Coffee vendors at markets, fairs and in shopping centres need a bar that one person can move to a new pitch, plug in and leave to make drinks by itself. The product is a small electric car, open above, that carries a coffee counter. There a robot arm prepares coffee, milk, syrup and ice drinks and hands them over. It must read as a little car from across a square. Customers stand right at the counter, with no fence or glass, and some will reach in or lean on it.

It works in dry weather, indoors or in full sun, and spills are daily. The vendor refills and cleans it; the dealer repairs it with hand tools. Dealers also fit tools of their own to the arm.

The maker builds special catering vehicles and sells them through dealers. It has no presses for body panels, and its welded frames vary by a millimetre or two.

| Need | Target or limit |
|---|---|
| Volume | 100 a year |
| Length; width over mirrors; height with the arm at rest | 3,000; 1,800; 2,200 mm at most |
| Mass with water | 750 kg at most |
| Driving | 4 km/h; climb 10 %, park on 15 % |
| Mains | 230 V, 3,500 W |
| Arm payload | 3 kg at the tool flange, at full reach |
| Cup | paper, 380 ml, 96 mm high, 90 mm rim, 60 mm foot; 0.4 kg full |
| Drinks between refills | 80 |
| Counter height | 950 to 1,200 mm |
| Load on the counter's edge | 500 N |
| Room for a hand under the arm at the hand-over | 100 mm |
| Force of the arm on a hand | 140 N at most |
| Water | 19-litre cooler bottles, 272 mm across, 490 mm high |
| Interfaces | ISO 9409-1-50-4-M6 tool flange; VESA 75 ordering tablet |

# The design

**What the brief asks in numbers**

At 750 kg, a 10 % climb with 2 % rolling resistance needs 750 × 9.81 × 0.12 = 880 N. Parking on 15 % needs 1,090 N, or 250 Nm at wheels of 228 mm radius. Eighty drinks hold at most 80 × 0.38 = 30 litres, before rinsing. The arm normally carries 0.4 kg, but must manage 3 kg.

**1. The driver walks**

A seated driver needs about 900 mm behind the dashboard. The counter leaves 213 mm there, so a seat would stretch the car from 2,600 to nearly 3,300 mm. The driver therefore walks beside the left door, steers over it and holds a spring-return throttle. Brake and parking levers stand just inside that door.

A 1.5 kW motor gives 4.77 Nm at 3,000 rpm; through 50:1 at 88 % it pulls 4.77 × 50 × 0.88 / 0.228 = 920 N. Letting go drops an 8 Nm motor brake, worth 8 × 50 / 0.228 = 1,750 N. Five 12 V lead batteries supply it.

**2. Steel tube carries, plastic clothes**

A self-supporting steel body needs pressed panels. Instead, S235 box tube is sawn and welded: mostly 40 × 40 × 2, with 60 × 40 × 3 main rails. The frame steps up at the rear to clear the axle. With 750 kg spread over the wheelbase, each side bends by about 467 Nm at the step. Its 40 × 40 × 3 post (section modulus 4,660 mm³ with its rounded corners) then sees 100 MPa, or 200 MPa under a doubled load, against a yield of 235. The welded joint at its foot needs a strain test and a fatigue sum, and a gusset if either fails.

The skin is 3 mm ABS, vacuum formed over one-sided moulds and trimmed; only the flat sill strips are cut from sheet. Adhesive beads 2 mm thick take up the frame's scatter. Doors get 3 mm beads, because 40 K moves the skin 1.5 mm at each end of the waist rail.

**3. A counter that may grow in the sun**

The top is 12 mm acrylic over 22 mm plywood, at 1,065 mm. Thirty kelvin moves its corners 1.9 mm, so hard screwing would strain it. It floats on 3 mm elastic beads. Screws pass through 16 mm sleeves in 22 mm holes and load the plywood instead.

The arm's foot stands on a 12 mm steel plate on the frame, so the counter carries none of its load.

**4. An elbow that folds upward**

An arm with level links would be simpler. At the rearmost cup stack, however, the wrist is 261 mm from the base axis. Links of 240 and 306 mm would push the elbow 232 mm sideways, low over the counter. Six axes fold it upward and let dealers' tools point any way.

| Axis | Motor, total ratio | Holding 3 kg | Rated |
|---|---|---|---|
| J1 | 100 W, 180:1 | none on level ground | 40 Nm |
| J2 | 200 W, 180:1 | 55 Nm | 52 Nm |
| J3 | 100 W, 150:1 | about 25 Nm | 31 Nm |
| J4 | 50 W, 120:1 | 5.5 Nm | 7.8 Nm |
| J5 | 50 W, 120:1 | 5.5 Nm | 6 Nm |
| J6 | 30 W, 80:1 | near zero | 4.5 Nm |

At J2 the load gives 3 × 9.81 × 0.70 = 21 Nm; the links add an estimated 34. At 3,000 rpm J2 can turn 100°/s, above its 90°/s setting.

Strain wave reducers have crossed roller bearings; J2, J3 and J5 add a 6805 bearing on the far side. Six M5 screws hold J2's output by friction to 6 × 9,000 N × 0.15 × 0.022 m = 178 Nm.

A motor in line with J2 would stand about 100 mm outside the present cover. Belts put the motors of J1 to J5 beside their joints. At J1 and J4 this leaves the reducer's bore free for cables, which cross J2, J3 and J5 through hollow pins on the far side.

**5. A cup holder without fingers**

A powered gripper needs another motor and lead, and can crush paper. A milled fork with an 84 mm ring lets the tapered cup hang. Its front gap is 80 mm, so a seated cup cannot slip out. At the pad the fork sinks 40 mm further once the cup stands; the cup is then under 73 mm wide at the ring, and the fork withdraws.

The fork is raked 10°, which lifts the wrist's axis 160.5 × sin 10° = 28 mm. Over a pad 20 mm high the hub would still pass only 28 mm above the counter, so the pad is 92 mm high.

**6. Customers within reach**

A safety controller limits wrist and fork to 250 mm/s and limits each joint's torque. An ultrasonic sensor halts the arm when someone reaches toward the pad. Stop buttons sit on the counter, cup cabinet and dashboard. Each stops the arm and also cuts the battery's feed to the coils of the traction contactor and motor brake, so it stops the car without mains.

**7. Wires and water kept apart from hands**

External arm cables would snag and collect spills. Ten leads pass through J1, filling 88 of the liner's 254 mm². Two connectors of opposite sex in the foot prevent swapped plugs.

Two bottles slide over the left sill into a 280 mm bay. Drains end 50 mm above an open funnel on the waste canister, so waste cannot be drawn back. Float switches report empty bottles and a full canister.

**Making, at 100 a year**

- Frame: sawn tube, bent for the windscreen pillars, and laser-cut, folded plate, welded and coated. Bolts cross tubes in welded sleeves.
- Cabinets and control box: 1.5 mm DC01 sheet with some 4 mm plates, laser-cut and folded, with open corners for the brake.
- Arm links: 6061 aluminium, milled or turned, without casting patterns. Paired dowels line up the two bearings of J2, J3 and J5.
- Arm covers and cable liners: sintered PA12, without moulds.
- Counter: routed plywood and acrylic; the pad is turned from acrylic rod.
- Bought: axle, struts, steering, wheels, lamps, glass, appliances, motors, reducers and electrical units.

**Assembly**

1. Weld the frame, fit door hinges and latches to it, then coat.
2. Fit running gear, control box, batteries and water parts.
3. Tension J1's belt on the open base cap, then lower the drive into its housing.
4. Lay the counter round the arm's base.
5. Build the arm joint by joint, threading its cables; tension J4's belt before closing the elbow.
6. Mount appliances, cabinets and tablet, then bond the body panels.
7. Test earth, stops and water lines; teach the stations, measure hand forces and set the torque limits by them.

**Service**

- Cups go in through the tower's hinged door.
- The ice cabinet's right side unscrews for condenser cleaning.
- Arm covers come off with M3 screws to reach the belts at J2, J3 and J5.

**Check against the brief**

- Volume: no press tools or injection moulds needed; not costed.
- Size: met, at about 2,600 long, 1,610 over mirrors and 2,000 high.
- Mass: met, at 600 kg plus 38 kg of water.
- Driving: 4 km/h met by the controller's limit. The climb is met by calculation, 920 N against 880, or against 638 × 9.81 × 0.12 = 751 at the bar's own mass. Parking needs 250 Nm; the lever is sized for 270, to be tested.
- Mains: 230 V met, and 3,500 W met by calculation. Appliances take 2,795 W and controls 239 W, leaving 466 W for the arm and losses. The arm's supply can deliver 600 W, which would make 3,634 W, and full-rate charging would add 400 W. The motion computer therefore caps the drives at 300 W together. The charger stays live, since it bars driving while the bar is plugged in, but the computer lets it charge only while the coffee machine is off. That makes 2,795 + 239 + 300 = 3,334 W and leaves 166 W for the supplies' losses. It is enough if they turn 539 / (539 + 166) = 76 % of what they draw into output, which is to be measured.
- Payload: met at J2 by calculation. Its 55 Nm exceed the 52 at which the reducer's life is rated, but not the 64 it bears on average, and at 68 % efficiency the motor gives 0.637 × 180 × 0.68 = 78 Nm. Held so all the time, the reducer lasts (52 / 55)³ = 0.85 of its rated life. J5's spare 0.5 Nm allows the load's centre only 17 mm beyond the flange, and the wrist must be weighed to confirm even that; if it is too heavy, J5 needs J4's size 14 reducer. A full cup needs about 38 Nm at J2.
- Cup: the fork's ring and gap fit it. Their hold on soft paper is to be tested, and so is the withdrawal at the pad. A tipped cup scalds, so the fork first sinks 40 mm below the cup's seat in it; the taper then leaves over 3 mm each side, where 20 mm would leave under 1.
- Eighty drinks: met for cups, with 165, and for the drinks' own water, 30.4 of 38 litres. That leaves 95 ml a drink for rinsing; this, beans, milk, syrup and rinsing waste are to be tested.
- Counter height: met, 1,065 mm.
- Edge load: met for the board's strength. At the 280 mm rear overhang, 500 N on a 200 mm strip gives 8.7 MPa, against some 30 for structural plywood. The bolts 120 mm ahead of the support must hold down 500 × 280 / 120 = 1,170 N through their drive-in nuts, to be tested.
- Room for a hand: met, 100 mm under the fork's hub. The fork is straight, so a pad 20 mm high would leave 28 mm; at 92 mm it gives 28 + 72 = 100 mm. Under 1 mm is left for the scatter of arm and pad, so the fork's lowest point is taught with a 100 mm gauge under the hub. The sensors beside it and the tablet above them stand as much higher. The pad is 78 mm wide, less than the fork's 80 mm gap, so that the fork cannot close on fingers at its rim. Nearer the cup, safety rests on the sensor and force limit. The hand sensor's eye is 114 mm over the counter, and beside the pad its beam reaches 217 × tan 17° = 66 mm lower. A hand slid in under 48 mm high can therefore pass beneath it; there only the room and the force limit guard it, which is to be tested.
- Hand force: not shown yet. At 250 mm/s a trapped hand, at 75 N/mm, feels 140 N from (140 / 0.25)² / 75,000 = 4.2 kg of moving arm. If wrist and fork act with more, they must go slower; to be tested on each built bar, also near the elbow, where a shorter lever presses harder. The torque limits of J1 to J3 are set by the force measured there, even if the arm halts more often.
- Bottles: met, with 4 mm clearance each side.
- Tool flange and tablet mount: met, with four M6 on a 50 mm circle round a 31.5 mm pilot, and four M4 holes 75 mm apart.
- Full sun: open for the black top. Warmed by 50 K, its corners would move 1.9 × 50 / 30 = 3.2 mm on 3 mm beads. Measure it; past 30 K it needs thicker beads or a paler colour.
- Spills: silicone seals the counter's fittings and the floor has drains; to be tried with water.
- Looks: wheels, lamps and bonnet are a car's; the view across a square is to be judged.

**To be done next**

These trials need a first bar; all four hold up the release.

1. Try the hand-over with full cups.
2. Weigh the wrist, and set the joints by the hand forces measured.
3. Measure the mains load, and how far the black top warms in full sun.
4. Test the frame's joint, the parking brake and the counter's nuts.

design.py (build123d, millimetres) builds the pieces and their assembly, and ends with product, the parts list, where each made piece names the folder of its shop programs. Part 1 of 7:

FILE: design.py
"""Mobile robotic coffee bar: a roofless microcar with a counter, appliances and a six-axis arm."""

import math
from contextlib import contextmanager
from functools import cache
from itertools import pairwise
from types import SimpleNamespace as Sizes

from build123d import *

# x points to the car's right and y forward; the origin lies on the floor midway between the axles.

# ---- Running gear. The bar takes the place of the seats, so the car is shunted at 4 km/h by someone who walks beside it
AXLE_Y, WHEEL_X, TYRE_R, TYRE_W = 815, 540, 228, 124
BEAD_R, RIM_R, RIM_HALF, HUB_FACE, NAVE, STUD_PCD, SPOKES = 126.5, 138, 45, 12, 18, 100, 10
# The rack lies ahead of the axle, so its pinion is underneath. The arms are splayed: at full lock the inner wheel turns 31 degrees and the outer 26
KINGPIN_X, STEERING_ARM, RACK_BACK, RACK_Z, RACK_HALF, RACK_FOOT_X = 450, (20, 100), 35, 304, 285, 110
PINION_R, PINION_OFF, STEERING_LOCK, WHEEL_LOCKS = 8, 18, 330, (-31.5, 26.5)
COLUMN_X, COLUMN_RAKE, COLUMN_LENGTH, COLUMN_BOLT_X = -180, 51, 900, 38
LUG_T, LUG_REACH, WISHBONE_HALF, EYE_HALF, SHIM = 5, 35, 80, 25, 1  # an eye is a shim narrower than its fork on each side
DAMPER_X, DAMPER_LOW, DAMPER_HIGH = 310, 295, 600
RACK_Y = AXLE_Y + STEERING_ARM[1] - RACK_BACK

# ---- Frame of 40 mm tube
TUBE, RAIL_H, FLOOR_T, TAIL_BRACKET_T = 40, 60, 2, 6
RAIL_X, POST_X, BEAD = 250, 515, 2  # the frame stands a bead of adhesive inside the skin
NOSE_BAR_Y, A_POST_Y, MID_POST_Y, B_POST_Y, REAR_POST_Y, TAIL_BAR_Y = 1100, 440, 140, -500, -1040, -1110
FRAME_TOP, REAR_TOP, STAY_Z, WAIST_RAIL_Z, DASH_Z = 255, 520, 700, 890, 920
PAD_YS, PAD_L, ARM_BEAM_YS = (620, -860), 160, (-AXLE_Y, -975)
HALF = TUBE // 2
FLOOR_Z, DECK_Z = FRAME_TOP + FLOOR_T, REAR_TOP + FLOOR_T

# ---- Body. One profile of corners (x, z, radius) runs all round it; outlines are circles (u, v, radius) joined by tangents
SKIN, BOND, BODY_HALF, WAIST_HALF, SILL_FACE, LEAN_Z = 3, 0.2, 618, 603, 598, 2000
SILL_Z, DOOR_Z, WAIST_Z, BONNET_RISE = 230, 258, 1008, 92
SILL_X, PAD_X, WAIST_PAD_X = (face - SKIN - BEAD - half for face, half in ((SILL_FACE, HALF), (BODY_HALF, TUBE), (WAIST_HALF, RAIL_H // 2)))
STAY_X, WAIST_PAD_Y = PAD_X - TUBE - HALF, -760
FLANK = [(SILL_FACE, 312, 90), (612, 362, 90), (BODY_HALF, 500, 90), (BODY_HALF, 775, 90), (WAIST_HALF, 828, 90), (WAIST_HALF, 935, 80), (566, 1030, 0)]
TAIL = Sizes(rows=[(520, 150, 0), (SILL_FACE, 214, 34), *FLANK], half=BODY_HALF, start=330, bend=920, lean=4, corner=200, crown=4000, place=Rot(0, 0, 180))
NOSE = Sizes(rows=[(530, 60, 0), (572, 105, 50), (SILL_FACE, 212, 90), *FLANK], half=BODY_HALF, start=400, bend=520, lean=13, corner=320, crown=1800, place=Location())
CLIP, NOSE_SEAM = Pos(0, 668, 884) * Rot(-9, 0, 0), Pos(0, 1100, SILL_Z) * Rot(NOSE.lean, 0, 0)  # the seam planes of the bonnet and of the nose
BONNET = Sizes(rows=[(610, -20, 0), (588, 44, 50), (390, BONNET_RISE, 300), (330, BONNET_RISE, 0)], half=WAIST_HALF, start=-20, bend=156, lean=0, corner=303, crown=1650, place=Location())
BONNET_SEAM = Sizes(**{**vars(BONNET), "rows": [(612, -40, 0), (601.7, 3, 0), (588.4, 44, 0)]})
ENDS = {"tail": TAIL, "nose": NOSE, "bonnet": BONNET, "bonnet seam": BONNET_SEAM}
LAP, BOW_YS, BOW_L = 20, (32, 110, 188), 640  # a strip laps each seam from behind, and bows carry the bonnet
INLET_AT, INLET_SIZE, INLET_BAR_T = (-685, STAY_Z), (160, 100), 6  # the mains come in through the right quarter
FLARE = [(-120, 58, 78), (-40, 46, 78), (-18, 42, 48), (-5, 35, 14), (0, 26, 0)]  # (depth, growth, rise) of an arch's outline
FLARE_X, FLARE_TUCK, FLARE_TOE = 592, 0.09, 0.05
FRONT_ARCH = [(1030, 150, 55), (880, 345, 148), (730, 355, 140), (590, 150, 55)]
REAR_ARCH = [(-570, 150, 55), (-730, 325, 180), (-810, 213, 302), (-885, 330, 165), (-1030, 150, 55)]
TRIM_W, TRIM_T = 22, 6
SCALLOP = [(315, 420, 85), (345, 635, 55), (-405, 655, 60), (-275, 425, 90)]
HANDLE_Y, HANDLE_Z, HANDLE_PITCH, MIRROR_Y, MIRROR_Z = -445, 885, 140, 385, 882
MIRROR_PITCH, DOOR_STUD = 36, 16
GROOVE_PATH, GROOVE = [(436, 361, 66), (436, 511, 66), (-436, 511, 66), (-436, 361, 66)], 7
PLATE_Y, PLATE_Z, PLATE_HALF, PLATE_SCREW_X, PLATE_SCREW_Z = -1238, 485, (200, 75), 92, 512
GRILLE = [(395, 352, 70), (420, 415, 75), (250, 465, 150), (-250, 465, 150), (-420, 415, 75), (-395, 352, 70)]
GRILLE_MOUTH = [(372, 372, 50), (398, 412, 50), (365, 455, 35), (-365, 455, 35), (-398, 412, 50), (-372, 372, 50)]
GRILLE_RIM, GRILLE_END_X, GRILLE_Y = 26, 335, 1241
GRILLE_BACK, GRILLE_TRIM_BACK, WING_BACK, NOSE_TOP = 1129, 1152, 569, 617  # the panels' tips end in small flats
BAND_HALF, BAND_Z = 330, (716, 782)
DOOR_EDGE = [(-365, DOOR_Z), (-558, 690, 400), (-558, 958)]
DOOR_FRONT, DOOR_FRONT_TOP, DOOR_GAP, SEAL_W, CAPPING = 470, 917, 8, 22, 34
DOOR_BEAD, DOOR_BEAD_W = 3, 14  # 40 K move the skin 1.5 at each end of the waist rail, which shears the bead by half
WING_SEAM_Y, WING_SEAM = 512, [(-2.5, 2), (3, 13)]  # (height, half width) of its wall
DIMPLES, DIMPLE_DEPTH = [(52, 0, 13), (50, 46, 5), (50, -46, 5)], 2  # inboard of each reflector
HINGE_X, HINGE_ZS, KNUCKLE_R, DOOR_OPENS, STOP_LUG, LATCH_Z, LATCH_THROW = 570, (360, 650), 11, 60, 14, 735, 14
TAIL_SEAM_Y = -1108  # the tail and the quarters are formed apart and butt here
TAIL_LAMP, HEAD_LAMP, REFLECTOR, CAMERA = ("tail", 436, 838), ("nose", 416, 730), ("tail", 400, 440), ("tail", 0, 357)
TAIL_LAMP_R, HEAD_LAMP_R, REFLECTOR_T = 134, 124, 5
PILLAR_X, PILLAR_Y, PILLAR_PATH = 555, 678, [125, (35, 120), 395, (11, 400), 158]  # straights, and bends (angle, radius)

# ---- Counter and what stands on it: boxes are (x0, x1, y0, y1, height)
COUNTER_Z, TOP_T, TOP_EDGE, BOARD_T = 1065, 12, 6, 22
COUNTER = [(590, 185, 40), (-590, 185, 40), (-590, -1340, 110), (-10, -1340, 110), (185, -1155, 80), (590, -1155, 80)]
# The acrylic floats on elastic beads. 30 K move its corners by 1.9 and its farthest screw hole by 1.5; sleeves take the screws' load past it to the board
BED_T, BED_W, BED_XS, COUNTER_SLEEVE_D, COUNTER_PLAY, HOSE_PORT_D = 3, 20, range(-330, 351, 170), 16, 3, 50
BOARD_TOP = -TOP_T - BED_T
BOARD_UNDER = BOARD_TOP - BOARD_T
BEARER_Z = COUNTER_Z + BOARD_UNDER - HALF
COUNTER_BOLT_YS = (60, -440, -940)
GLOW_IN, GLOW_W, GLOW_T = 16, 10, 5
COFFEE, MILK, SYRUP = (-532, -226, -320, 52, 475), (-214, 36, -290, 60, 445), (56, 206, -240, 50, 440)
ICE, CUP_CABINET, TOWER = (226, 584, -312, 232, 688), (385, 586, -1035, -462, 357), (430, 545, -990, -465, 578)
SHEET, SHELF_T, BEND_RELIEF = 1.5, 4, 3.5
EDGE_BREAK = 0.3  # on cut edges that a hand meets
WINDOW_Z, WINDOW_RISE, WINDOW = 178, 142, (-856, 146)  # a window is (y, half its width)
FRONT_WINDOW = (-598, 92)
STACK_X, STACK_YS, DROPPER_PITCH = 488, (-625, -765, -905), (100, 88)
CUP_R, CUP_FOOT_R, CUP_H = 45, 30, 96
PICKUP_AT, PICKUP_D, PICKUP_H = (-446, -643), 78, 92  # narrower than the fork's gap, and high enough for a hand under the fork's hub
COUNTER_STOP_AT, PAD_SENSOR_AT, HAND_SENSOR_AT, HAND_SENSOR_TURN = (PICKUP_AT[0], -780), (PICKUP_AT[0], -836), (-484, -836), 27  # between pad and tablet
SWITCH_HOLE, SWITCH_THREAD, SWITCH_STEM, CONTACT_BLOCK = 22.5, 12, 18, (38, 30, 48)  # IEC 60947-5-1, size D22, for panels of 1 to 6
SWITCH_WELL = [(*COUNTER_STOP_AT, 27), (*HAND_SENSOR_AT, 20), (*PAD_SENSOR_AT, 20)]  # room for nuts and contacts in the counter
TABLET_AT, TABLET_SIZE, TABLET_LEAN, VESA, STAND_RISE = (-452, -972, 204), (336, 218, 14), 36, 75, 72

# ---- Arm. In each link x points outward, y up and z along the joint's axis, toward the belt side
ARM_X, ARM_Y, TURRET_Z = 20, -895, 1100
SHOULDER, UPPER_ARM, ELBOW_RISE, FOREARM, FLANGE_X = (40, 185), 240, 30, 305, 154
BASE_W, BASE_R, BASE_BOLT, CAP_T, CAP_EDGE, SCREW_SCALLOP = 126, 22, 100, 19, 3, 10
BASE_H, FOOT_SIZE, FOOT_T, FOOT_BOLTS, ARM_PLATE_T = 144, (172, 140), 12, (148, 100), 12
J1_MOTOR_X, J1_SLIDE_T, J4_MOTOR_Y, J4_SLIDE_T, J4_SLIDE_SUNK = 33.6, 3, -1.1, 4, 4  # the centres suit belts of 153 and 138
WEB, RIM, COVER_WALL, PILOT, PORT_R = 7, 8.5, 2.5, 2, 10
SHOULDER_SIDE = Sizes(inner=49, cheek=19, cover=20, axis=SHOULDER, motor=(2, 68), port=(0, 25), bolt=5, bolts=[(-45, 24), (55, 24), (-45, 84), (55, 84)],
                      outline=[(-40, 14, 14), (50, 14, 14), (-48, 58, 120), (88, 112, -20), (*SHOULDER, 57), (-62, 152, -40), (18, 62, 80)],
                      dowels=[(55, 54), (-45, 54)], screws=[(0, 225), (1, 315), (4, 20), (4, 140)], crease=[(76, 138), (42, 85), (24, -2)])
UPPER_SIDE = Sizes(inner=45, cheek=17, cover=20, axis=(0, UPPER_ARM), motor=(-55.5, 122), port=(-55.5, 96.5), bolt=5, bolts=[(-81.5, 96), (-29.5, 96), (-81.5, 148), (-29.5, 148)],
                   outline=[(-58, 122, 64), (50, 163, -38), (0, UPPER_ARM, 52), (-20, 175, 80)],
                   dowels=[(-18, 122), (-93, 122)], screws=[(0, -10), (0, 190), (2, -30), (2, 140)], crease=[(32, 205), (-45, 160), (-104, 76)])
FORE_SIDE = Sizes(inner=37, cheek=12, cover=18, axis=(FOREARM, 0), motor=(178, 0), port=(132, 0), bolt=4, bolts=[(133, 28), (133, -28), (228, 28), (228, -28)],
                  outline=[(142, 0, 43), (FOREARM, 0, 43)],
                  dowels=[(237, 28), (141, -28)], screws=[(0, 90), (0, 270), (1, 90), (1, 270)], crease=[(255, -45), (200, -8), (172, 45)])
BARREL_R, MOTOR_BARREL_R, NECK_HALF, CHANNEL_HALF = 57, 44, 22, 14
ELBOW_Y, ELBOW_R, ELBOW_EDGE, ELBOW_BACK, ELBOW_FRONT, J4_SEAT = (-24, 76), 48, 12, -39, 38, 66
ROOT_X, TIE_EYE_X, FORE_END, WRIST_R, WRIST_FLAT = (69, 99), 188, 245, 43, 24
SLEEVE_D, SLEEVE_END, SLEEVE_PCD, FLANGE_D, J6_BACK, J6_SEAT = 71, 106, 52, 63, 96, 122
TOOL_PCD, TOOL_PILOT, HUB_T = 50, 31.5, 8  # ISO 9409-1-50-4-M6
FORK_T, FORK_STEM, FORK_R, FORK_BORE, FORK_GAP, FORK_TIP, FORK_SCREW = 8, 22, 50, 84, 80, 20, 6
FORK_L, FORK_RAKE, FORK_SUNK, HUB_WEB = 120, 10, 1.5, 4.5  # the fork is raked, so that the wrist stays above the cup's ring
FORK_ROOT = FLANGE_X + HUB_T - FORK_SUNK
BEARING, TRUNNION_D, TRUNNION_PCD = (25, 37, 7), 28, 37  # 6805

# Strain wave units: flange, nose, output face, bolt circles (diameter, count, thread) and input shaft
SIZE_20 = Sizes(d=93, t=12, nose=72, face=23, out=56, fixed=(82, 6, 5), turning=(44, 6, 5), bore=21, shaft=25, stub=12)
SIZE_17 = Sizes(d=79, t=11, nose=62, face=21, out=48, fixed=(71, 6, 4), turning=(25, 8, 5), bore=12, shaft=20, stub=12)
SIZE_14 = Sizes(d=73, t=10, nose=56, face=19, out=42, fixed=(65, 6, 4), turning=(31, 6, 4), bore=14, shaft=20, stub=19)
SIZE_11 = Sizes(d=56, t=7, nose=40, face=15, out=30, fixed=(48, 4, 3), turning=(21, 4, 3), bore=8, shaft=12, stub=12)
# Servo motors: frame, length, pilot, bolt circle and shaft
SERVO_200 = Sizes(w=60, length=110, pilot=50, bolts=(70, 4, 5), shaft=11, reach=31, brake=26)
SERVO_100 = Sizes(w=40, length=100, pilot=30, bolts=(46, 2, 4), shaft=8, reach=30, brake=24)
SERVO_50B = Sizes(w=40, length=88, pilot=30, bolts=(46, 2, 4), shaft=8, reach=26, brake=24)
SERVO_50 = Sizes(w=40, length=80, pilot=30, bolts=(46, 2, 4), shaft=8, reach=16, brake=14)
SERVO_30 = Sizes(w=40, length=56, pilot=30, bolts=(46, 2, 4), shaft=8, reach=25, brake=0)
ENCODER_L, BELT_PITCH, BELT_W, PULLEY_W, FLAT = 18, 3, 9, 11, 0.8
HUB_PLAY, INPUT_SUNK, SHAFT_SCREW, SHAFT_THREAD = 0.02, 11.2, 3, 6  # the J6 motor's shaft has a tapped end
DOWEL_SLOT, DOWEL_ROOM = (4.02, 5), 7  # width, length and depth for the free end of an ISO 2338 pin 4 x 12
J1_Z = TURRET_Z + PILOT - SIZE_20.face
J1_DROP = SIZE_20.t + SIZE_20.stub + SERVO_100.reach - PULLEY_W
ARM_PLATE_Z = J1_Z - BASE_H - FOOT_T

# ---- Under the counter: (x, y, width, length, height) of units on two ears
CONTROL_BOX, BOX_FOOT_H, BATTERY, BATTERY_AT = (270, -55, 430, 340, 170), 20, (125, 225, 175), (-170, -365)
DRIVES, DRIVE_SOCKETS = [(-185 + 38 * k, 85, 30, 110, 120) for k in range(6)], ["motor", "encoder", "power", "bus", "torque off"]
COMPUTER, SUPPLY_24, SUPPLY_48 = (70, 75, 50, 130, 120), (128, 65, 42, 155, 102), (182, 25, 41, 225, 124)
REGULATOR, REGULATOR_PLACE = (0, 0, 36, 120, 60), Pos(-100, -12) * Rot(0, 0, 90)
DIN_AT, DIN_L, BOARD_AT, BOARD_SIZE, BOARD_HOLES = (52, -80), 210, (-120, -80), (120, 80), (110, 70)
GROMMET_XS, GROMMET_Z, GROMMET_HOLE, FAN_AT, FAN_PITCH = (-90, -30, 67, 112, 18), 135, 34, (-90, 90), 71.5
TRACTION_BOX, CHARGER, PUMP = (0, -660, 130, 190, 65), (400, -650, 110, 190, 70), (-330, 270, 80, 170, 85)
ISOLATOR = (-420, -590, 50, 70, 50)
# The brake lever and the parking lever lie just inside the left door, under the walker's hand
LEVERS, LEVER_RAIL_Z, LEVER_PLATE_T = [(-462, 325), (-387, 325)], 780, 6
LEVER_FOOT, LEVER_BOLTS, LEVER_PIVOT, LEVER_L, LEVER_REST, LEVER_PULL = (60, 110, 4), (44, 84), (30, 28), 200, 25, 30
LEVER_Z = LEVER_RAIL_Z + HALF + LEVER_PLATE_T
BOTTLES, BOTTLE_R, BOTTLE_H, BOTTLE_NECK_R = [(-378, -58), (-104, -58)], 136, 490, 27.5  # the usual 5 gallon cooler bottle with a 55 neck
BAY_XS, BAY_W, BAY_SLOT, RACK_H, GATE_X, GATE_PITCH = (-540, 48), 340, 280, 120, -520, 304
CANISTER, CANISTER_SIZE, CANISTER_RACK_H, TUNDISH = (360, 275), (230, 190, 330), 30, (110, 40)
DRAIN_D, DRAIN_BORE, AIR_GAP = 20, 16, 50
ANTENNA_AT, ANTENNA_SIZE = (250, -1092), (116, 22, 6)
EAR, EAR_T, RISER_Y = 8, 2, -300

# ---- Fasteners by thread: pitch, clearance hole, head of a cap screw, its key, hexagon of a nut
PITCH = {3: 0.5, 4: 0.7, 5: 0.8, 6: 1, 8: 1.25, 10: 1.5, 22: 1}
CLEAR = {3: 3.4, 4: 4.5, 5: 5.5, 6: 6.6, 8: 9, 10: 11}
HEAD = {3: 5.5, 4: 7, 5: 8.5, 6: 10, 8: 13}
KEY = {3: 2.5, 4: 3, 5: 4, 6: 5, 8: 6}
HEXAGON = {5: 8, 6: 10, 8: 13, 10: 16}
WASHER, WIDE_WASHER = {8: (8.4, 16, 1.6), 10: (10.5, 20, 2)}, (6.4, 18, 1.6)
NUT_H = {5: (4.7, 6.2), 8: (6.8, 9.2), 10: (8.4, 11.4)}  # the hexagon, and with the nylon insert
CLINCH_HOLE, CLINCH_BODY = {4: 5.4, 6: 8.7}, {4: (7.9, 2), 6: (11, 4)}
CRUSH_D = {6: 12, 8: 16, 10: 20}

CUT, KEEP = Mode.SUBTRACT, Mode.INTERSECT
UP, DOWN, RIGHT, LEFT, FORE, AFT = (0, 0, 1), (0, 0, -1), (1, 0, 0), (-1, 0, 0), (0, 1, 0), (0, -1, 0)
BLUE, BLACK, SILVER, WHITE = "#8fb0c9 paint", "#17171c paint", "#c9cad2 paint", "#eceef2 paint"
STEEL, SHEET_STEEL, ALUMINIUM = "mild steel S235", "steel DC01", "aluminium 6061-T6"


# ======== Sketches and features


def polar(radius, angle, centre=(0, 0)):
    return centre[0] + radius * math.cos(math.radians(angle)), centre[1] + radius * math.sin(math.radians(angle))


def ring(d, count, start=0, centre=(0, 0)):
    return [polar(d / 2, start + 360 * k / count, centre) for k in range(count)]


def grid(dx, dy, centre=(0, 0)):
    return [(centre[0] + i * dx / 2, centre[1] + j * dy / 2) for i in (-1, 1) for j in (-1, 1)]


def disc(d, at=(0, 0)):
    with BuildSketch() as sketch:
        with Locations(at):
            Circle(d / 2)
    return sketch.sketch


def outline(corners):
    """A polygon of corners (u, v) or (u, v, radius)."""
    turn = sum(a[0] * b[1] - a[1] * b[0] for a, b in pairwise([*corners, corners[0]]))
    with BuildSketch() as sketch:
        Polygon(*[c[:2] for c in (corners if turn > 0 else corners[::-1])], align=None)
        for u, v, radius in (c for c in corners if len(c) > 2 and c[2]):
            fillet(sketch.vertices().sort_by_distance((u, v, 0))[0], radius)
    return sketch.sketch


def oblong(u0, u1, v0, v1, radius=0):
    return outline([(u0, v0, radius), (u1, v0, radius), (u1, v1, radius), (u0, v1, radius)])


def square(w, radius=0, at=(0, 0), h=None):
    return oblong(at[0] - w / 2, at[0] + w / 2, at[1] - (h or w) / 2, at[1] + (h or w) / 2, radius)


def hexagon(flats):
    return outline(ring(flats / math.cos(math.pi / 6), 6))


def tangents(circles):
    """The outward direction of the tangent from each circle to the next, counter-clockwise; a negative radius is a hollow."""
    return [math.degrees(math.atan2(b[1] - a[1], b[0] - a[0]) - math.acos((a[2] - b[2]) / math.dist(a[:2], b[:2]))) for a, b in pairwise([*circles, circles[0]])]


def lobes(circles, grow=0):
    """The outline that a belt takes round these circles."""
    angles, edges = tangents(circles), []
    for k, (u, v, r) in enumerate(circles):
        start, end, after = angles[k - 1], angles[k], circles[(k + 1) % len(circles)]
        sweep_angle = (end - start) % 360 - (360 if r < 0 else 0)
        edges.append(Edge.make_three_point_arc(*[polar(r + grow, start + sweep_angle * f, (u, v)) for f in (0, 0.5, 1)]))
        edges.append(Edge.make_line(polar(r + grow, end, (u, v)), polar(after[2] + grow, end, after)))
    return Sketch([Face(Wire(edges))])


def flatted(d):
    """A shaft's section with its flat."""
    return disc(d) - oblong(d / 2 - FLAT, d, -d, d)


def pad(sketch, start, end, plane=Plane.XY, mode=Mode.ADD):
    return extrude(plane.offset(start) * sketch, end - start, dir=plane.z_dir, mode=mode)


def block(x0, x1, y0, y1, z0, z1, radius=0, mode=Mode.ADD):
    return pad(oblong(x0, x1, y0, y1, radius), z0, z1, mode=mode)


def rod(a, b, d, mode=Mode.ADD):
    way = Vector(b) - Vector(a)
    add(Solid.make_cylinder(d / 2, way.length, Plane(a, z_dir=way)), mode=mode)


def turned(corners, mode=Mode.ADD, at=Location()):
    """Revolves corners (radius, z) about z."""
    add(at * Solid.revolve((Plane.XZ * outline(corners)).face(), 360, Axis.Z), mode=mode)


def pegs(points, d, start, end, plane=Plane.XY, mode=Mode.ADD):
    low = min(start, end)
    add([Solid.make_cylinder(d / 2, abs(end - start), Plane(plane.from_local_coords((*p, low)), plane.x_dir, plane.z_dir)) for p in points], mode=mode)


def holes(points, d, start, end, plane=Plane.XY):
    pegs(points, d, start, end, plane, CUT)


def tapped(points, m, mouth, end, plane=Plane.XY):
    """Blind threads, with the tap drill three pitches deeper."""
    holes(points, m, mouth, end, plane)
    holes(points, m - PITCH[m], mouth, end + math.copysign(3 * PITCH[m], end - mouth), plane)


def seat(at, d, mouth, end, plane=Plane.XY):
    """A bore with a lead-in chamfer."""
    lead = math.copysign(0.5, end - mouth)
    turned([(0, mouth), (d / 2 + 0.5, mouth), (d / 2, mouth + lead), (d / 2, end), (0, end)], CUT, plane.location * Pos(*at))


def end_edges(part, axis, index):
    return part.faces().sort_by(axis)[index].outer_wire().edges()


def break_edges(part, t, size):
    """Chamfers the cut edges of a sheet of thickness t on both sides. Holes for screws and clinch nuts stay square."""
    def is_cut(face):
        return 2 * face.area < t * sum(edge.length for edge in face.edges())

    def takes_fastener(edge):
        return edge.is_closed and edge.radius <= CLEAR[10] / 2

    if size:
        on_skin = {edge for face in part.faces() if not is_cut(face) for edge in face.edges()}
        chamfer([edge for face in part.faces() if is_cut(face) for edge in face.edges() if edge in on_skin and not takes_fastener(edge)], size)


def moved(corners, by):
    """Corners (u, v, radius) of a line, moved to its right."""
    ways = [(Vector(b[:2]) - Vector(a[:2])).normalized() for a, b in pairwise(corners)]
    line = []
    for (u, v, radius), a, b in zip(corners, [ways[0], *ways], [*ways, ways[-1]]):
        mitre = by / (1 + a.dot(b))
        line.append((u + (a.Y + b.Y) * mitre, v - (a.X + b.X) * mitre, radius and radius + by * math.copysign(1, a.cross(b).Z)))
    return line


def strip(path, t, radius=None):
    """The section of a folded sheet that lies to the left of path, with bends of that inner radius."""
    radius = radius or t
    ways = [(Vector(b) - Vector(a)).normalized() for a, b in pairwise(path)]
    near, far = [], []
    for point, a, b in zip(path, [ways[0], *ways], [*ways, ways[-1]]):
        turn = a.cross(b).Z
        other = Vector(point) + Vector(-a.Y - b.Y, a.X + b.X) * (t / (1 + a.dot(b)))
        radii = (0, 0) if abs(turn) < 1e-6 else (radius + t, radius) if turn > 0 else (radius, radius + t)
        near.append((*point, radii[0]))
        far.append((other.X, other.Y, radii[1]))
    return outline(near + far[::-1])


def mirrored(piece, plane=Plane.YZ):
    with BuildPart() as part:
        add(mirror(piece, plane, mode=Mode.PRIVATE))
    return part.part


def facing(point, way):
    return Plane(point, z_dir=way).location


# ======== The list of pieces

PIECES = {}


def title(maker):
    return maker.__name__.removeprefix("make_").replace("_", " ").capitalize()


def made(material, finish, **more):
    def enter(maker):
        PIECES[title(maker)] = {"folder": maker.__name__.removeprefix("make_"), "material": material, "finish": finish, **more}
        return cache(maker)
    return enter


def bought(name, finish, material, grams, **more):
    def enter(maker):
        PIECES[title(maker)] = {"bought": name, "finish": finish, "material": material, "grams": grams, **more}
        return cache(maker)
    return enter


def threads(points, m, start, end, plane=Plane.XY, male=False):
    return [{"male": male, "d": m, "pitch": PITCH[m], "from": list(plane.from_local_coords((*p, start))), "to": list(plane.from_local_coords((*p, end)))} for p in points]


# ======== Standard fasteners


def screw_with_head(m, length, head, key, socket):
    with BuildPart() as part:
        turned([(0, -length), (m / 2 - 0.4, -length), (m / 2, 0.4 - length), *head, (0, head[-1][1])])
        pad(hexagon(key), head[-1][1] - socket, head[-1][1], mode=CUT)
    return part.part


def make_cap_screw(m, length):
    r = HEAD[m] / 2
    return screw_with_head(m, length, [(m / 2, 0), (r, 0), (r, 0.9 * m), (0.9 * r, m)], KEY[m], 0.55 * m)


def make_button_screw(m, length):
    return screw_with_head(m, length, [(m / 2, 0), (0.95 * m, 0), (0.9 * m, 0.2 * m), (0.42 * m, 0.55 * m)], 0.62 * m, 0.3 * m)


def make_set_screw(m, length):
    return screw_with_head(m, length, [(m / 2, 0)], m / 2, 0.4 * m)


def washer(bore, d, t):
    with BuildPart() as part:
        pad(disc(d) - disc(bore), 0, t)
    return part.part


def make_washer(m):
    return washer(*WASHER[m])


@bought("wide washer 6.4 x 18 x 1.6, stainless", "blackened steel", "stainless steel 304", 2.8)
def make_wide_washer():
    return washer(*WIDE_WASHER)


@bought("spacer 8 x 6.1 x 3, stainless", "stainless steel", "stainless steel 304", 0.5)
def make_panel_spacer():  # it takes a screw's load off the plastic
    return washer(6.1, 8, SKIN)


def make_clinch_nut(m):
    d, height = CLINCH_BODY[m]
    with BuildPart() as part:
        pad(disc(d) - disc(m), 0, height)
        pad(disc(CLINCH_HOLE[m]) - disc(m), -0.9, 0)
    return part.part


def make_bolt(m, length):
    with BuildPart() as part:
        pad(hexagon(HEXAGON[m]), 0, 0.64 * m)
        pad(disc(m), -length, 0)
    return part.part


def make_nut(m):
    flats, height = NUT_H[m]
    with BuildPart() as part:
        pad(hexagon(HEXAGON[m]) - disc(m), 0, flats)
        turned([(m / 2, flats), (0.47 * HEXAGON[m], flats), (0.4 * HEXAGON[m], height), (m / 2, height)])
    return part.part


# ======== Body skin. Each form is solid and stands lift outside the painted surface; a panel lies between two of them


def profile(rows, lift, inner):
    line = moved(rows, lift)
    return (Plane.XZ * outline([(inner, line[0][1]), *line, (inner, line[-1][1])])).face()


@cache
def body_end(name, lift):
    """The profile runs along the side, leans in, and turns round a corner and across a crown."""
    end = ENDS[name]
    centre, line = end.half - end.corner, moved(end.rows, lift)
    crown = math.degrees(math.asin(centre / (end.crown - end.corner)))
    rim, corner_axis, crown_axis = profile(end.rows, lift, centre), Axis((centre, 0, 0), UP), Axis((0, -centre / math.tan(math.radians(crown)), 0), UP)
    section = (Plane.XZ.offset(-end.bend) * outline([*line, *[(-x, z, r) for x, z, r in line[::-1]]])).face()
    corner, lean_axis = Solid.revolve(rim, 90 - crown, corner_axis), Axis((0, end.bend, LEAN_Z), RIGHT)
    with BuildPart() as cap:
        add([corner, corner.mirror(Plane.YZ), Solid.revolve(rim.rotate(corner_axis, 90 - crown), 2 * crown, crown_axis)])
        pad(disc(2 * (end.crown - end.corner), (0, crown_axis.position.Y)) & oblong(-end.half, end.half, 0, end.corner), line[0][1], line[-1][1])
    with BuildPart() as part:
        extrude(section, end.bend - end.start, dir=AFT)
        if end.lean:
            revolve(section, lean_axis, end.lean)
        add((Pos(0, end.bend, 0) * cap.part).rotate(lean_axis, end.lean))
    return end.place * part.part


@cache
def on_skin(name, x, z):
    """The point of the tail or the nose that is seen there from behind or from ahead."""
    return max((point for point, _ in body_end(name, 0).solid().find_intersection_points(Axis((x, 0, z), FORE))), key=lambda p: abs(p.Y))


def lamp_plane(lamp, side=1, span=60, proud=5):
    """The plane that lies on the body across a lamp's seat."""
    name, x, z = lamp
    here, left, right, low, high = (on_skin(name, side * x + dx, z + dz) for dx, dz in ((0, 0), (-span, 0), (span, 0), (0, -span), (0, span)))
    normal = (high - low).cross(right - left).normalized() * math.copysign(1, here.Y)
    return Plane(here, Vector(UP).cross(normal), normal).offset(proud)


def dish(circles, steps, plane):
    """A recess or a boss: the outline, grown and raised at each (height, growth, rise) of its wall."""
    return Solid.make_loft([(plane.offset(height) * Pos(0, sum(rise)) * lobes(circles, grow)).wire() for height, grow, *rise in steps], ruled=True)


def sunk(steps, lift):
    """The wall of a recess, as (height, growth), where it stands lift outside the surface."""
    return [(height, grow) for height, grow, _ in moved([(steps[0][0], -100, 0), *[(*step, 0) for step in steps]], lift)[1:]]


def flare(arch, lift):
    wall = moved([(depth, -grow - rise / 2, 0) for depth, grow, rise in [*FLARE, (0, 0, 0)]], lift)
    toe = math.copysign(FLARE_TOE, arch[0][0])
    face = Plane((FLARE_X + FLARE_TOE * AXLE_Y, 0, 0), (-toe, 1, 0), (1, toe, -FLARE_TUCK))
    return dish(arch, [(depth, -v - rise / 2, rise) for (depth, v, _), (*_, rise) in zip(wall, FLARE)], face)


def flat_seat(plane, r, lift):
    """Raises a round seat on the form."""
    turned([(0, lift - 14), (r + 42 + lift / 6, lift - 14), (r + lift / 6, lift), (0, lift)], at=plane.location)


def flank(lift):
    """The side of the body between the wheel arches."""
    return Pos(0, -620, 0) * Solid.extrude(profile(TAIL.rows, lift, 400), (0, 1240, 0))


def door_form(lift):
    """The flank with the door's scallop and the cup behind its handle."""
    with BuildPart() as part:
        add(flank(lift))
        add(dish(SCALLOP, sunk([(0, -52), (2, -41), (6, -24), (24, 48)], lift), Plane((592, 0, 0), FORE, (1, 0, -0.02))), mode=CUT)
        add(dish([(HANDLE_Y, HANDLE_Z - 2, 40), (HANDLE_Y, HANDLE_Z + 2, 40)], sunk([(0, -20), (2, -9), (11, 11)], lift), Plane.YZ.offset(594)), mode=CUT)
    return part.part


def bumper_groove(lift):
    """A groove with sloping walls that follows the tail round the bumper panel."""
    path = lobes(GROOVE_PATH).wire().positions([k / 96 for k in range(96)])
    planes = [lamp_plane(("tail", p.X, p.Y), 1, 16, 0) for p in path]
    across = [(b.origin - a.origin).cross(here.z_dir).normalized() for a, here, b in zip(planes[-1:] + planes, planes, planes[1:] + planes[:1])]
    wall = sunk([(-GROOVE, 5), (GROOVE + 2, 52)], lift)
    section = [*wall, *[(height, -half) for height, half in wall[::-1]]]
    rims = [Edge.make_spline([here.origin + here.z_dir * height + way * half for here, way in zip(planes, across)], periodic=True, parameters=list(range(len(path) + 1))) for height, half in section]
    return Solid(Shell([Face.make_surface_from_curves(a, b) for a, b in pairwise([*rims, rims[0]])]))


@cache
def rear_form(lift):
    """Quarters and tail: flares, the groove round the bumper panel, the number plate's recess and seats for the lamps."""
    (w, h), arch = PLATE_HALF, flare(REAR_ARCH, lift)
    with BuildPart() as part:
        add([body_end("tail", lift), arch, arch.mirror(Plane.YZ)])
        add(dish([(w, -h, 14), (w, h, 14), (-w, h, 14), (-w, -h, 14)], sunk([(0, -10), (16, 40)], lift), Plane((0, PLATE_Y, PLATE_Z), RIGHT, AFT)), mode=CUT)
        for side in (-1, 1):
            flat_seat(lamp_plane(TAIL_LAMP, side), 20, lift)
            turned([(0, lift), *[(r, z) for z, r in sunk([(0, 66), (12, 112)], lift)], (0, lift + 14)], CUT, reflector_plane(side).location)
            for u, v, radius in DIMPLES:
                wall = [(r, z) for z, r in sunk([(-DIMPLE_DEPTH, radius), (8, radius + 35)], lift)]
                turned([(0, wall[0][1]), *wall, (0, wall[-1][1])], CUT, reflector_plane(side).location * Pos(-side * u, v))
        add(bumper_groove(lift), mode=CUT)
    return part.part


def camera_plane():
    return lamp_plane(CAMERA, 1, 4, 0)


def reflector_plane(side):
    return lamp_plane(REFLECTOR, side, 30, -4)


def wing_seam(lift):
    """A groove between the wing and the hinge pillar, which runs out above the sill."""
    rows, wall = [(SILL_FACE + 12, 240, 0), (SILL_FACE, 280, 20), *FLANK], sunk(WING_SEAM, lift)
    section = [*[(height, -half) for height, half in wall[::-1]], *wall]
    return Solid.make_loft([Pos(0, WING_SEAM_Y + half, 0) * profile(rows, height, 700).outer_wire() for height, half in section], ruled=True)


@cache
def wing_form(lift):
    """The wings, with their seams and flares."""
    arch, seam = flare(FRONT_ARCH, lift), wing_seam(lift)
    with BuildPart() as part:
        add(body_end("nose", lift))
        add([seam, seam.mirror(Plane.YZ)], mode=CUT)
        add([arch, arch.mirror(Plane.YZ)])
    return part.part


@cache
def front_form(lift):
    """The nose: the ends of the flares, seats for the lamps, and a flat for the bracket behind the grille."""
    arch = flare(FRONT_ARCH, lift)
    with BuildPart() as part:
        add([body_end("nose", lift), arch, arch.mirror(Plane.YZ)])
        block(-300, 300, GRILLE_Y + lift, 1300, 0, 600, mode=CUT)
        for side in (-1, 1):
            flat_seat(lamp_plane(HEAD_LAMP, side), 20, lift)
    return part.part


def side_panel(form, shape, under=-SKIN, over=0, inner=300):
    with BuildPart() as part:
        add(form(over))
        pad(shape, inner, 700, Plane.YZ, KEEP)
        add(form(under), mode=CUT)
    return part.part


def front_panel(shape, level, back=1000):
    """A skin-thick overlay on the nose; level 1 lies on level 0."""
    with BuildPart() as part:
        add(body_end("nose", overlay(level) + SKIN))
        pad(shape, -1300, -back, Plane.XZ, KEEP)
        add(body_end("nose", overlay(level)), mode=CUT)
    return part.part


def overlay(level):
    return BOND + level * (SKIN + BOND)


def door_edge(back, top):
    """The door's rear edge, moved back and run up to another height."""
    low, knee, high = DOOR_EDGE
    return [(low[0] - 1.1 * back, low[1]), (knee[0] - back, knee[1] - 0.2 * back, knee[2]), (high[0] - back, top)]


def side_view(frame, y, z):
    point = (frame * Pos(0, y, z)).position
    return point.Y, point.Z


def lamp_holes(lamp, frame=Location()):
    for side in (-1, 1):
        holes([(0, 0)], CLEAR[10], -10, 10, Plane(frame.inverse() * lamp_plane(lamp, side).location))


@cache
def quarter_panel():
    edge = door_edge(SEAL_W + 3, WAIST_Z)
    shape = outline([(edge[0][0], SILL_Z), *edge, (TAIL_SEAM_Y + BOND, WAIST_Z), (TAIL_SEAM_Y + BOND, SILL_Z)])
    return side_panel(rear_form, shape - lobes(REAR_ARCH))


@made("ABS", BLUE)
def make_right_quarter():
    with BuildPart() as part:
        add(quarter_panel())
        pad(square(INLET_SIZE[0] + 6, 11, INLET_AT, INLET_SIZE[1] + 6), 600, 700, Plane.YZ, CUT)
    return part.part


@made("ABS", BLUE)
def make_left_quarter():
    return mirrored(quarter_panel())


HANDLE_HOLES, MIRROR_HOLES = ring(HANDLE_PITCH, 2, 180, (HANDLE_Y, HANDLE_Z)), ring(MIRROR_PITCH, 2, 180, (MIRROR_Y, MIRROR_Z))


@made("ABS", BLUE)
def make_right_door():
    with BuildPart() as part:
        add(side_panel(door_form, outline([*DOOR_EDGE, (DOOR_FRONT, DOOR_FRONT_TOP), (DOOR_FRONT, DOOR_Z, 10)])))
        holes(HANDLE_HOLES + MIRROR_HOLES, CLEAR[8], 580, 620, Plane.YZ)  # the skin moves 2 each way on the M5 studs
    return part.part


@made("ABS", BLUE)
def make_left_door():
    return mirrored(make_right_door())


@made("ABS", BLUE)
def make_right_wing():
    rear = DOOR_FRONT + DOOR_GAP
    shape = outline([(rear, SILL_Z), (1300, SILL_Z), side_view(CLIP, 600, 0), (*side_view(CLIP, -7, 0), 7), side_view(CLIP, -7, 40), (rear, DOOR_FRONT_TOP)])
    nose = outline([side_view(NOSE_SEAM, y, z) for y, z in ((-BOND, -100), (400, -100), (400, 700), (-BOND, 700))])
    return side_panel(wing_form, shape - nose - lobes(FRONT_ARCH), inner=WING_BACK)


@made("ABS", BLUE)
def make_left_wing():
    return mirrored(make_right_wing())


TAIL_SCREWS = ring(2 * PLATE_SCREW_X, 2, 0, (0, PLATE_SCREW_Z))


@made("ABS", BLUE)
def make_tail():
    with BuildPart() as part:
        add(rear_form(0))
        block(-700, 700, -1300, TAIL_SEAM_Y, SILL_Z, WAIST_Z, mode=KEEP)
        add(rear_form(-SKIN), mode=CUT)
        lamp_holes(TAIL_LAMP)
        holes(TAIL_SCREWS, CLEAR[8], 1200, 1250, Plane.XZ)
        holes([(0, 0)], CLEAR[10], -10, 10, camera_plane())
    return part.part


@made("ABS", BLUE)
def make_nose():
    with BuildPart() as part:
        add(NOSE_SEAM.inverse() * front_form(0))
        block(-700, 700, 0, 300, 0, NOSE_TOP, mode=KEEP)
        pad(square(2000), 0, 300, Plane(NOSE_SEAM.inverse() * CLIP), CUT)
        add(NOSE_SEAM.inverse() * front_form(-SKIN), mode=CUT)
        lamp_holes(HEAD_LAMP, NOSE_SEAM)
    return part.part


@made("ABS", BLUE)
def make_bonnet():
    with BuildPart() as part:
        add(body_end("bonnet", 0))
        block(-700, 700, 0, 800, BOND, 200, mode=KEEP)
        add(body_end("bonnet", -SKIN), mode=CUT)
    return part.part


STRIP_FACE, STRIP_BACK, CORNERWISE, BONNET_STRIP_FROM = -SKIN - BOND, -2 * SKIN - BOND, Rot(0, 0, 52), 396


@made("ABS", "black plastic")
def make_right_tail_strip():
    shape = oblong(TAIL_SEAM_Y - LAP, TAIL_SEAM_Y + LAP, SILL_Z + 5, WAIST_Z - 5)
    return side_panel(lambda lift: body_end("tail", lift), shape, STRIP_BACK, STRIP_FACE)


@made("ABS", "black plastic")
def make_left_tail_strip():
    return mirrored(make_right_tail_strip())


def nose_seam_form(lift):
    return NOSE_SEAM.inverse() * body_end("nose", lift)


@made("ABS", "black plastic")
def make_right_nose_strip():
    return side_panel(nose_seam_form, oblong(-LAP, LAP, 10, NOSE_TOP - LAP - 5), STRIP_BACK, STRIP_FACE)


@made("ABS", "black plastic")
def make_left_nose_strip():
    return mirrored(make_right_nose_strip())


def bonnet_seam_form(lift):
    """Its upper half follows the bonnet, and its lower half the nose and the wings. Its x points out of the right corner."""
    with BuildPart() as part:
        add(body_end("bonnet seam", lift))
        block(-WAIST_HALF - lift, WAIST_HALF + lift, -100, 800, -100, 100, mode=KEEP)
    return CORNERWISE.inverse() * part.part


@made("ABS", "black plastic")
def make_right_bonnet_strip():
    with BuildPart() as part:
        add(bonnet_seam_form(STRIP_FACE))
        block(BONNET_STRIP_FROM, 900, -700, 700, -LAP, LAP, mode=KEEP)
        add(bonnet_seam_form(STRIP_BACK), mode=CUT)
    return part.part


@made("ABS", "black plastic")
def make_left_bonnet_strip():
    return mirrored(make_right_bonnet_strip())


ADHESIVE = "polyurethane panel adhesive"
SILL_L, TAIL_STAY = TUBE - 2 * B_POST_Y, Sizes(y=-1199, half=65, foot=WAIST_RAIL_Z - 25)


def bead(length, width, thick=BEAD):
    with BuildPart() as part:
        pad(square(length, h=width), 0, thick)
    return part.part


@bought(f"{ADHESIVE}, bead 160 x 30", "black rubber", "TPU", 12)
def make_pad_bead():
    return bead(PAD_L, 30)


@bought(f"{ADHESIVE}, bead 1040 x 18", "black rubber", "TPU", 45)
def make_sill_bead():
    return bead(SILL_L, 18)


@bought(f"{ADHESIVE}, bead 640 x 14", "black rubber", "TPU", 22)
def make_bow_bead():
    return bead(BOW_L, 14)


@bought(f"{ADHESIVE}, bead 130 x 40", "black rubber", "TPU", 20)
def make_tail_bead():
    with BuildPart() as part:
        block(-TAIL_STAY.half, TAIL_STAY.half, -1300, TAIL_STAY.y, TAIL_STAY.foot, TAIL_STAY.foot + 40)
        add(body_end("tail", -SKIN), mode=KEEP)
    return part.part


@made("ABS", "#1b1d24 plastic")
def make_grille():
    return front_panel(lobes(GRILLE), 0, GRILLE_BACK)


@made("ABS", SILVER)
def make_grille_trim():
    return front_panel(lobes(GRILLE, -GRILLE_RIM) - lobes(GRILLE_MOUTH), 1, GRILLE_TRIM_BACK)


@made("PA12", "#c8452a paint")
def make_right_grille_end():
    return front_panel(lobes(GRILLE_MOUTH, -3) & oblong(GRILLE_END_X, 600, 0, 600), 1)


@made("PA12", "#c8452a paint")
def make_left_grille_end():
    return mirrored(make_right_grille_end())


@made("ABS", "#1b1d24 plastic")
def make_front_band():
    return front_panel(oblong(-BAND_HALF + 40, BAND_HALF - 40, *BAND_Z), 0)


SILL_HALF = (DOOR_FRONT + DOOR_GAP - door_edge(SEAL_W + 3, 0)[0][0]) / 2


@made("ABS", BLUE)
def make_sill_panel():
    with BuildPart() as part:
        block(1 - SILL_HALF, SILL_HALF - 1, 0, FRAME_TOP - SILL_Z, 0, SKIN)
    return part.part


@bought("white TPE edge strip 22 x 6, cut to length, right", "#e4e4ea plastic", "TPE", 480)
def make_right_edge_trim():
    band = lobes(FRONT_ARCH, TRIM_W) + lobes(REAR_ARCH, TRIM_W) + oblong(-AXLE_Y, AXLE_Y, 200, SILL_Z + TRIM_W)
    shape = (band & oblong(-1200, 1200, SILL_Z, 600)) - lobes(FRONT_ARCH) - lobes(REAR_ARCH)
    return side_panel(lambda lift: flank(lift) + flare(FRONT_ARCH, lift) + flare(REAR_ARCH, lift), shape, BOND, TRIM_T)


@bought("white TPE edge strip 22 x 6, cut to length, left", "#e4e4ea plastic", "TPE", 480)
def make_left_edge_trim():
    return mirrored(make_right_edge_trim())


@bought("EPDM door edge seal with belt capping, right", "black rubber", "rubber EPDM", 600)
def make_right_door_seal():
    """The cabin is open, so this rubber only guards the door's edges, and stands clear of the quarter."""
    top = DOOR_EDGE[-1][1]
    shape = outline([*door_edge(SEAL_W, top + CAPPING), (DOOR_FRONT, DOOR_FRONT_TOP + CAPPING), (DOOR_FRONT, DOOR_FRONT_TOP), *DOOR_EDGE[::-1]])
    return side_panel(flank, shape, over=5)


@bought("EPDM door edge seal with belt capping, left", "black rubber", "rubber EPDM", 600)
def make_left_door_seal():
    return mirrored(make_right_door_seal())


@made("acrylic", "#6e0f1c plastic")
def make_reflector():
    with BuildPart() as part:
        pad(lobes([(0, -52, 12), (0, 52, 12)]) + outline([(0, -44), (29, -25, 6), (29, 25, 6), (0, 44), (-29, 25, 6), (-29, -25, 6)]), 0, REFLECTOR_T)
    return part.part


# ======== Lamps, mirrors, handles and glass

TAIL_LAMP_UNIT, HEAD_LAMP_UNIT = "round LED tail lamp 12 V 6 W", "round LED headlamp 12 V 20 W"
LAMP_STEM, LAMP_FLANGE_R, LAMP_DRAWN_IN = 20, 14, 0.15  # the nut draws the rim into its adhesive
LAMP_THREADS = threads([(0, 0)], 10, 0, -LAMP_STEM, male=True)


def lamp_window(r):
    return disc(2 * r - 48, (0, -8)) & oblong(-r, r, -r, 0.4 * r)


def lamp_ring(r):
    return (disc(2 * r - 84, (0, -8)) - disc(2 * r - 128, (0, -8))) & oblong(-r, r, -r, 0.4 * r - 4)


LAMP_RELIEF = 0.6


def lamp_bezel(r, lamp, *forms):
    """A dome with a brow over its window; its rim is bonded to the body, and inside the rim it stands clear of the formed panel."""
    relief = (Pos(0, 0, LAMP_RELIEF) * lamp_plane(lamp).location.inverse() * body_end(lamp[0], BOND)) & Solid.make_cylinder(r - 5, 100, Plane.XY.offset(-80))
    with BuildPart() as part:
        turned([(0, 1), (r - 26, 1), (r - 4, -8), (r - 4, -70), (r, -70), (r, 6, 16), (r / 2, 26, 160), (0, 26)])
        for form in (body_end(lamp[0], BOND), *forms):
            add(lamp_plane(lamp).location.inverse() * form, mode=CUT)
        add(relief, mode=CUT)
        pad(lamp_window(r), 3, 60, mode=CUT)
        holes([(0, 0)], 2 * LAMP_FLANGE_R, 0, 2)
    return part.part


def lamp_stem():
    """Moulded into the bezel, and hollow for the lead."""
    with BuildPart() as part:
        turned([(2.5, -LAMP_STEM), (5, -LAMP_STEM), (5, LAMP_DRAWN_IN), (LAMP_FLANGE_R, LAMP_DRAWN_IN), (LAMP_FLANGE_R, 2), (2.5, 2)])
    return part.part


def lamp_lens(r, eye):
    with BuildPart() as part:
        pad(lamp_window(r), 3, 10)
        pad(lamp_ring(r), 6, 10, mode=CUT)
        pad(eye, 10, 24)
        fillet(end_edges(part, Axis.Z, -1), 12)
    return part.part


def lamp_guide(r):
    with BuildPart() as part:
        pad(lamp_ring(r), 6, 16)
    return part.part


@bought(TAIL_LAMP_UNIT, SILVER, "ABS", 420)
def make_right_tail_bezel():
    return lamp_bezel(TAIL_LAMP_R, TAIL_LAMP)


@bought(TAIL_LAMP_UNIT, SILVER, "ABS", 420)
def make_left_tail_bezel():
    return mirrored(make_right_tail_bezel())


@bought(TAIL_LAMP_UNIT, "zinc steel", "steel", 25, threads=LAMP_THREADS)
def make_tail_lamp_stem():
    return lamp_stem()


@bought(TAIL_LAMP_UNIT, "#b3121c plastic", "acrylic", 200)
def make_tail_lamp_lens():
    return lamp_lens(TAIL_LAMP_R, outline([(*p, 22) for p in ring(132, 3, -90, (0, -4))]))


@bought(TAIL_LAMP_UNIT, "#ff6a3c plastic", "acrylic", 60)
def make_tail_light_guide():
    return lamp_guide(TAIL_LAMP_R)


@bought(HEAD_LAMP_UNIT, SILVER, "ABS", 520)
def make_right_head_bezel():
    return lamp_bezel(HEAD_LAMP_R, HEAD_LAMP, CLIP * body_end("bonnet", BOND))


@bought(HEAD_LAMP_UNIT, SILVER, "ABS", 520)
def make_left_head_bezel():
    return mirrored(make_right_head_bezel())


@bought(HEAD_LAMP_UNIT, "zinc steel", "steel", 25, threads=LAMP_THREADS)
def make_headlamp_stem():
    return lamp_stem()

@bought(HEAD_LAMP_UNIT, "chrome", "PC", 220)
def make_headlamp_lens():
    return lamp_lens(HEAD_LAMP_R, disc(70, (0, -8)))


@bought(HEAD_LAMP_UNIT, "white plastic", "PC", 60)
def make_head_light_guide():
    return lamp_guide(HEAD_LAMP_R)


@bought("reversing camera 12 V 1 W, M10 stem", "black paint", "zinc", 30, threads=threads([(0, 0)], 10, 0, -18, male=True))
def make_reversing_camera():
    with BuildPart() as part:
        turned([(0, -18), (5, -18), (5, 0), (12, 0), (10, 6), (5, 6), (4, 4), (0, 4)])
    return part.part


@bought("car door pull handle with push button", "black plastic", "PA6-GF30", 140, threads=threads(ring(HANDLE_PITCH, 2), 5, 0, -DOOR_STUD, male=True))
def make_door_handle():
    with BuildPart() as part:
        pad(outline([(-88, 0), (-84, 30, 14), (0, 36, 300), (84, 30, 14), (88, 0), (54, 0), (48, 19, 6), (-48, 19, 6), (-54, 0)]), -15, 15, Plane.XZ)
        pad(disc(16, (66, 0)), 25, 35)
        pegs(ring(HANDLE_PITCH, 2), 5, -DOOR_STUD, 0)
    return part.part


MIRROR_HEAD = [(62, 72, 26), (160, 74, 26), (178, 148, 24), (84, 156, 28)]


@bought("door mirror, right", "black plastic", "ABS", 380, threads=threads(ring(MIRROR_PITCH, 2), 5, 0, -DOOR_STUD, Plane.YZ, male=True))
def make_right_mirror():
    with BuildPart() as part:
        pad(lobes(MIRROR_HEAD), -40, 16, Plane.XZ)
        fillet(end_edges(part, Axis.Y, -1), 22)
        pad(square(70, 12, h=32), 0, 38, Plane.YZ)
        rod((22, 8, 6), (56, 8, 72), 24)
        pad(lobes(MIRROR_HEAD, -7), 10, 16, Plane.XZ, CUT)
        pegs(ring(MIRROR_PITCH, 2), 5, -DOOR_STUD, 0, Plane.YZ)
    return part.part


@bought("door mirror, left", "black plastic", "ABS", 380, threads=threads(ring(MIRROR_PITCH, 2), 5, 0, DOOR_STUD, Plane.YZ, male=True))
def make_left_mirror():
    return mirrored(make_right_mirror())


@bought("mirror glass 2 mm", "chrome", "glass", 80)
def make_mirror_glass():
    with BuildPart() as part:
        pad(lobes(MIRROR_HEAD, -8), -1, 1, Plane.XZ)
    return part.part


def pillar_stations():
    """(y, z, heading) at the ends and the middle of each stretch of a windscreen pillar."""
    at, heading = (PILLAR_Y, STAY_Z + HALF), 90
    stations = [(*at, heading)]
    for stretch in PILLAR_PATH:
        if isinstance(stretch, tuple):
            centre = polar(stretch[1], heading + 90, at)
            stations += [(*polar(stretch[1], h - 90, centre), h) for h in (heading + stretch[0] / 2, heading + stretch[0])]
        else:
            stations += [(*polar(stretch * f, heading, at), heading) for f in (0.5, 1)]
        *at, heading = stations[-1]
    return stations


def pillar_band(back, front, first=0, short=(0, 0)):
    """The side view of a band along the pillar from one of its stretches on, shortened at its two ends."""
    stations = pillar_stations()[2 * first:]
    for k, move in ((0, short[0]), (-1, -short[1])):
        stations[k] = (*polar(move, stations[k][2], stations[k]), stations[k][2])
    a, b = ([polar(off, s[2] - 90, s) for s in stations] for off in (back, front))
    edges = [Edge.make_line(a[0], b[0]), Edge.make_line(a[-1], b[-1])]
    for line in (a, b):
        for k in range(0, len(line) - 2, 2):
            edges.append(Edge.make_line(line[k], line[k + 2]) if stations[k][2] == stations[k + 2][2] else Edge.make_three_point_arc(*line[k:k + 3]))
    face = Face(Wire(edges))
    return Sketch([face if face.normal_at().Z > 0 else -face])


def pillar_plane(station):
    """The windscreen's plane at a station: y runs up the glass and z out of it."""
    y, z, heading = pillar_stations()[station]
    return Plane((0, y, z), LEFT, (0, *polar(1, heading - 90)))


GLASS_HALF, GLASS, GLASS_ENDS, GLASS_LIP, WIPER_AT, WIPER_MOTOR_L = PILLAR_X - HALF - 18, (8, 13), (42, TUBE + 12), 8, (320, 80), 100


@bought("laminated windscreen 5 mm in its rubber surround", "clear", "glass", 7200)
def make_windscreen():
    with BuildPart() as part:
        pad(pillar_band(*GLASS, 2, GLASS_ENDS), -GLASS_HALF, GLASS_HALF, Plane.YZ)
        holes([WIPER_AT], CLEAR[10], 0, 20, pillar_plane(4))
    return part.part


@bought("laminated windscreen 5 mm in its rubber surround", "black rubber", "rubber EPDM", 1500)
def make_windscreen_surround():
    with BuildPart() as part:
        pad(pillar_band(0, 19, 2, (0, TUBE)), HALF - PILLAR_X, PILLAR_X - HALF, Plane.YZ)
        pad(pillar_band(-5, 25, 2, [end + GLASS_LIP for end in GLASS_ENDS]), GLASS_LIP - GLASS_HALF, GLASS_HALF - GLASS_LIP, Plane.YZ, CUT)
        pad(pillar_band(*GLASS, 2, GLASS_ENDS), -GLASS_HALF, GLASS_HALF, Plane.YZ, CUT)
    return part.part


WIPER_DRIVE, WIPER_SWEEP, WIPER_BUSH, WIPER_TIP = "through-glass wiper motor 12 V 20 W with worm gear, sweep 55 degrees", 55, 10, 24
GLASS_T = GLASS[1] - GLASS[0]


@bought(WIPER_DRIVE, "black plastic", "steel", 540, threads=threads([(0, 0)], 10, 0, WIPER_BUSH, male=True))
def make_wiper_motor():
    with BuildPart() as part:
        block(-40, 20, -18, 18, -30, 0, 10)
        rod((-40, 0, -16), (-WIPER_MOTOR_L, 0, -16), 27)
        pad(disc(10), 0, WIPER_BUSH)
        turned([(0, -20.1), (9, -20.1), (9, -13.9), (3.05, -13.9), (3.05, WIPER_BUSH), (0, WIPER_BUSH)], CUT)
    return part.part


@bought(WIPER_DRIVE, "steel", "steel", 18)
def make_wiper_spindle():
    with BuildPart() as part:
        turned([(0, -20), (8, -20), (8, -14), (3, -14), (3, WIPER_BUSH + 1), (0, WIPER_BUSH + 1)])
        pad(flatted(6), WIPER_BUSH, WIPER_TIP)
    return part.part


@bought("nylon flange nut M10 for a wiper bush", "black plastic", "PA6", 3, threads=threads([(0, 0)], 10, GLASS_T, WIPER_BUSH))
def make_wiper_nut():
    with BuildPart() as part:
        pad((disc(30) & square(30, h=27)) - disc(10), GLASS_T, WIPER_BUSH)
    return part.part


@bought("wiper arm with 400 mm blade", "black plastic", "steel", 250)
def make_wiper():
    with BuildPart() as part:
        turned([(0, WIPER_BUSH + 1), (14, WIPER_BUSH + 1), (12, 31), (0, 31)])
        pad(lobes([(0, 0, 8), (-380, 22, 4)]), 21, 28)
        block(-580, -180, 18, 26, GLASS_T, 22)
        pad(flatted(6), WIPER_BUSH, WIPER_TIP + 1, mode=CUT)
    return part.part


@bought("white LED neon strip 24 V 6 W, 16 x 8", "white plastic", "PVC", 90)
def make_pillar_light():
    with BuildPart() as part:
        pad(pillar_band(-HALF - 8, -HALF, 2, (60, 5)), -8, 8, Plane.YZ)
    return part.part


HEADER_LIGHT_HALF = PILLAR_X - 30


@bought("white LED neon strip 24 V 10 W, 16 x 8", "white plastic", "PVC", 170)
def make_header_light():
    with BuildPart() as part:
        block(-HEADER_LIGHT_HALF, HEADER_LIGHT_HALF, -36, -HALF, -HALF - 8, -HALF)
    return part.part


@bought("EPDM header capping 56 x 16, cut to length", "black rubber", "rubber EPDM", 550)
def make_header_capping():
    with BuildPart() as part:
        section = outline([(-48, HALF), (8, HALF), (8, HALF + 16, 6), (-48, HALF + 10, 6)]) - oblong(-40, 2, HALF + 3, HALF + 8, 2)
        pad(section, -PILLAR_X - HALF + 1, PILLAR_X + HALF - 1, Plane.YZ)
    return part.part


@bought("ribbed plug for box tube 40 x 40 x 2", "black plastic", "LDPE", 10)
def make_pillar_cap():
    with BuildPart() as part:
        pad(square(TUBE, 4), 0, 5)
        fillet(end_edges(part, Axis.Z, -1), 3)
        pad(square(TUBE - 4, 3) - square(TUBE - 8, 1), -14, 0)
    return part.part


# ======== Welded frame

TUBES = {}


def tube(name, length, w=TUBE, h=TUBE, wall=2, down=(), across=()):
    """A length of box tube along x about its middle, drilled from above or from the side for the sleeves of bolts (x, thread)."""
    sleeves = [(plane.shift_origin((x, 0, 0)), m) for plane, drilled in ((Plane.XY, down), (Plane.XZ, across)) for x, m in drilled]
    TUBES[name] = Sizes(length=length, w=w, h=h, wall=wall, r=2 * wall, sleeves=sleeves)
    with BuildPart() as part:
        pad(square(w, 2 * wall, h=h) - square(w - 2 * wall, wall, h=h - 2 * wall), -length / 2, length / 2, Plane.YZ)
        for plane, m in sleeves:
            holes([(0, 0)], CRUSH_D[m], -TUBE, TUBE, plane)
    return part.part
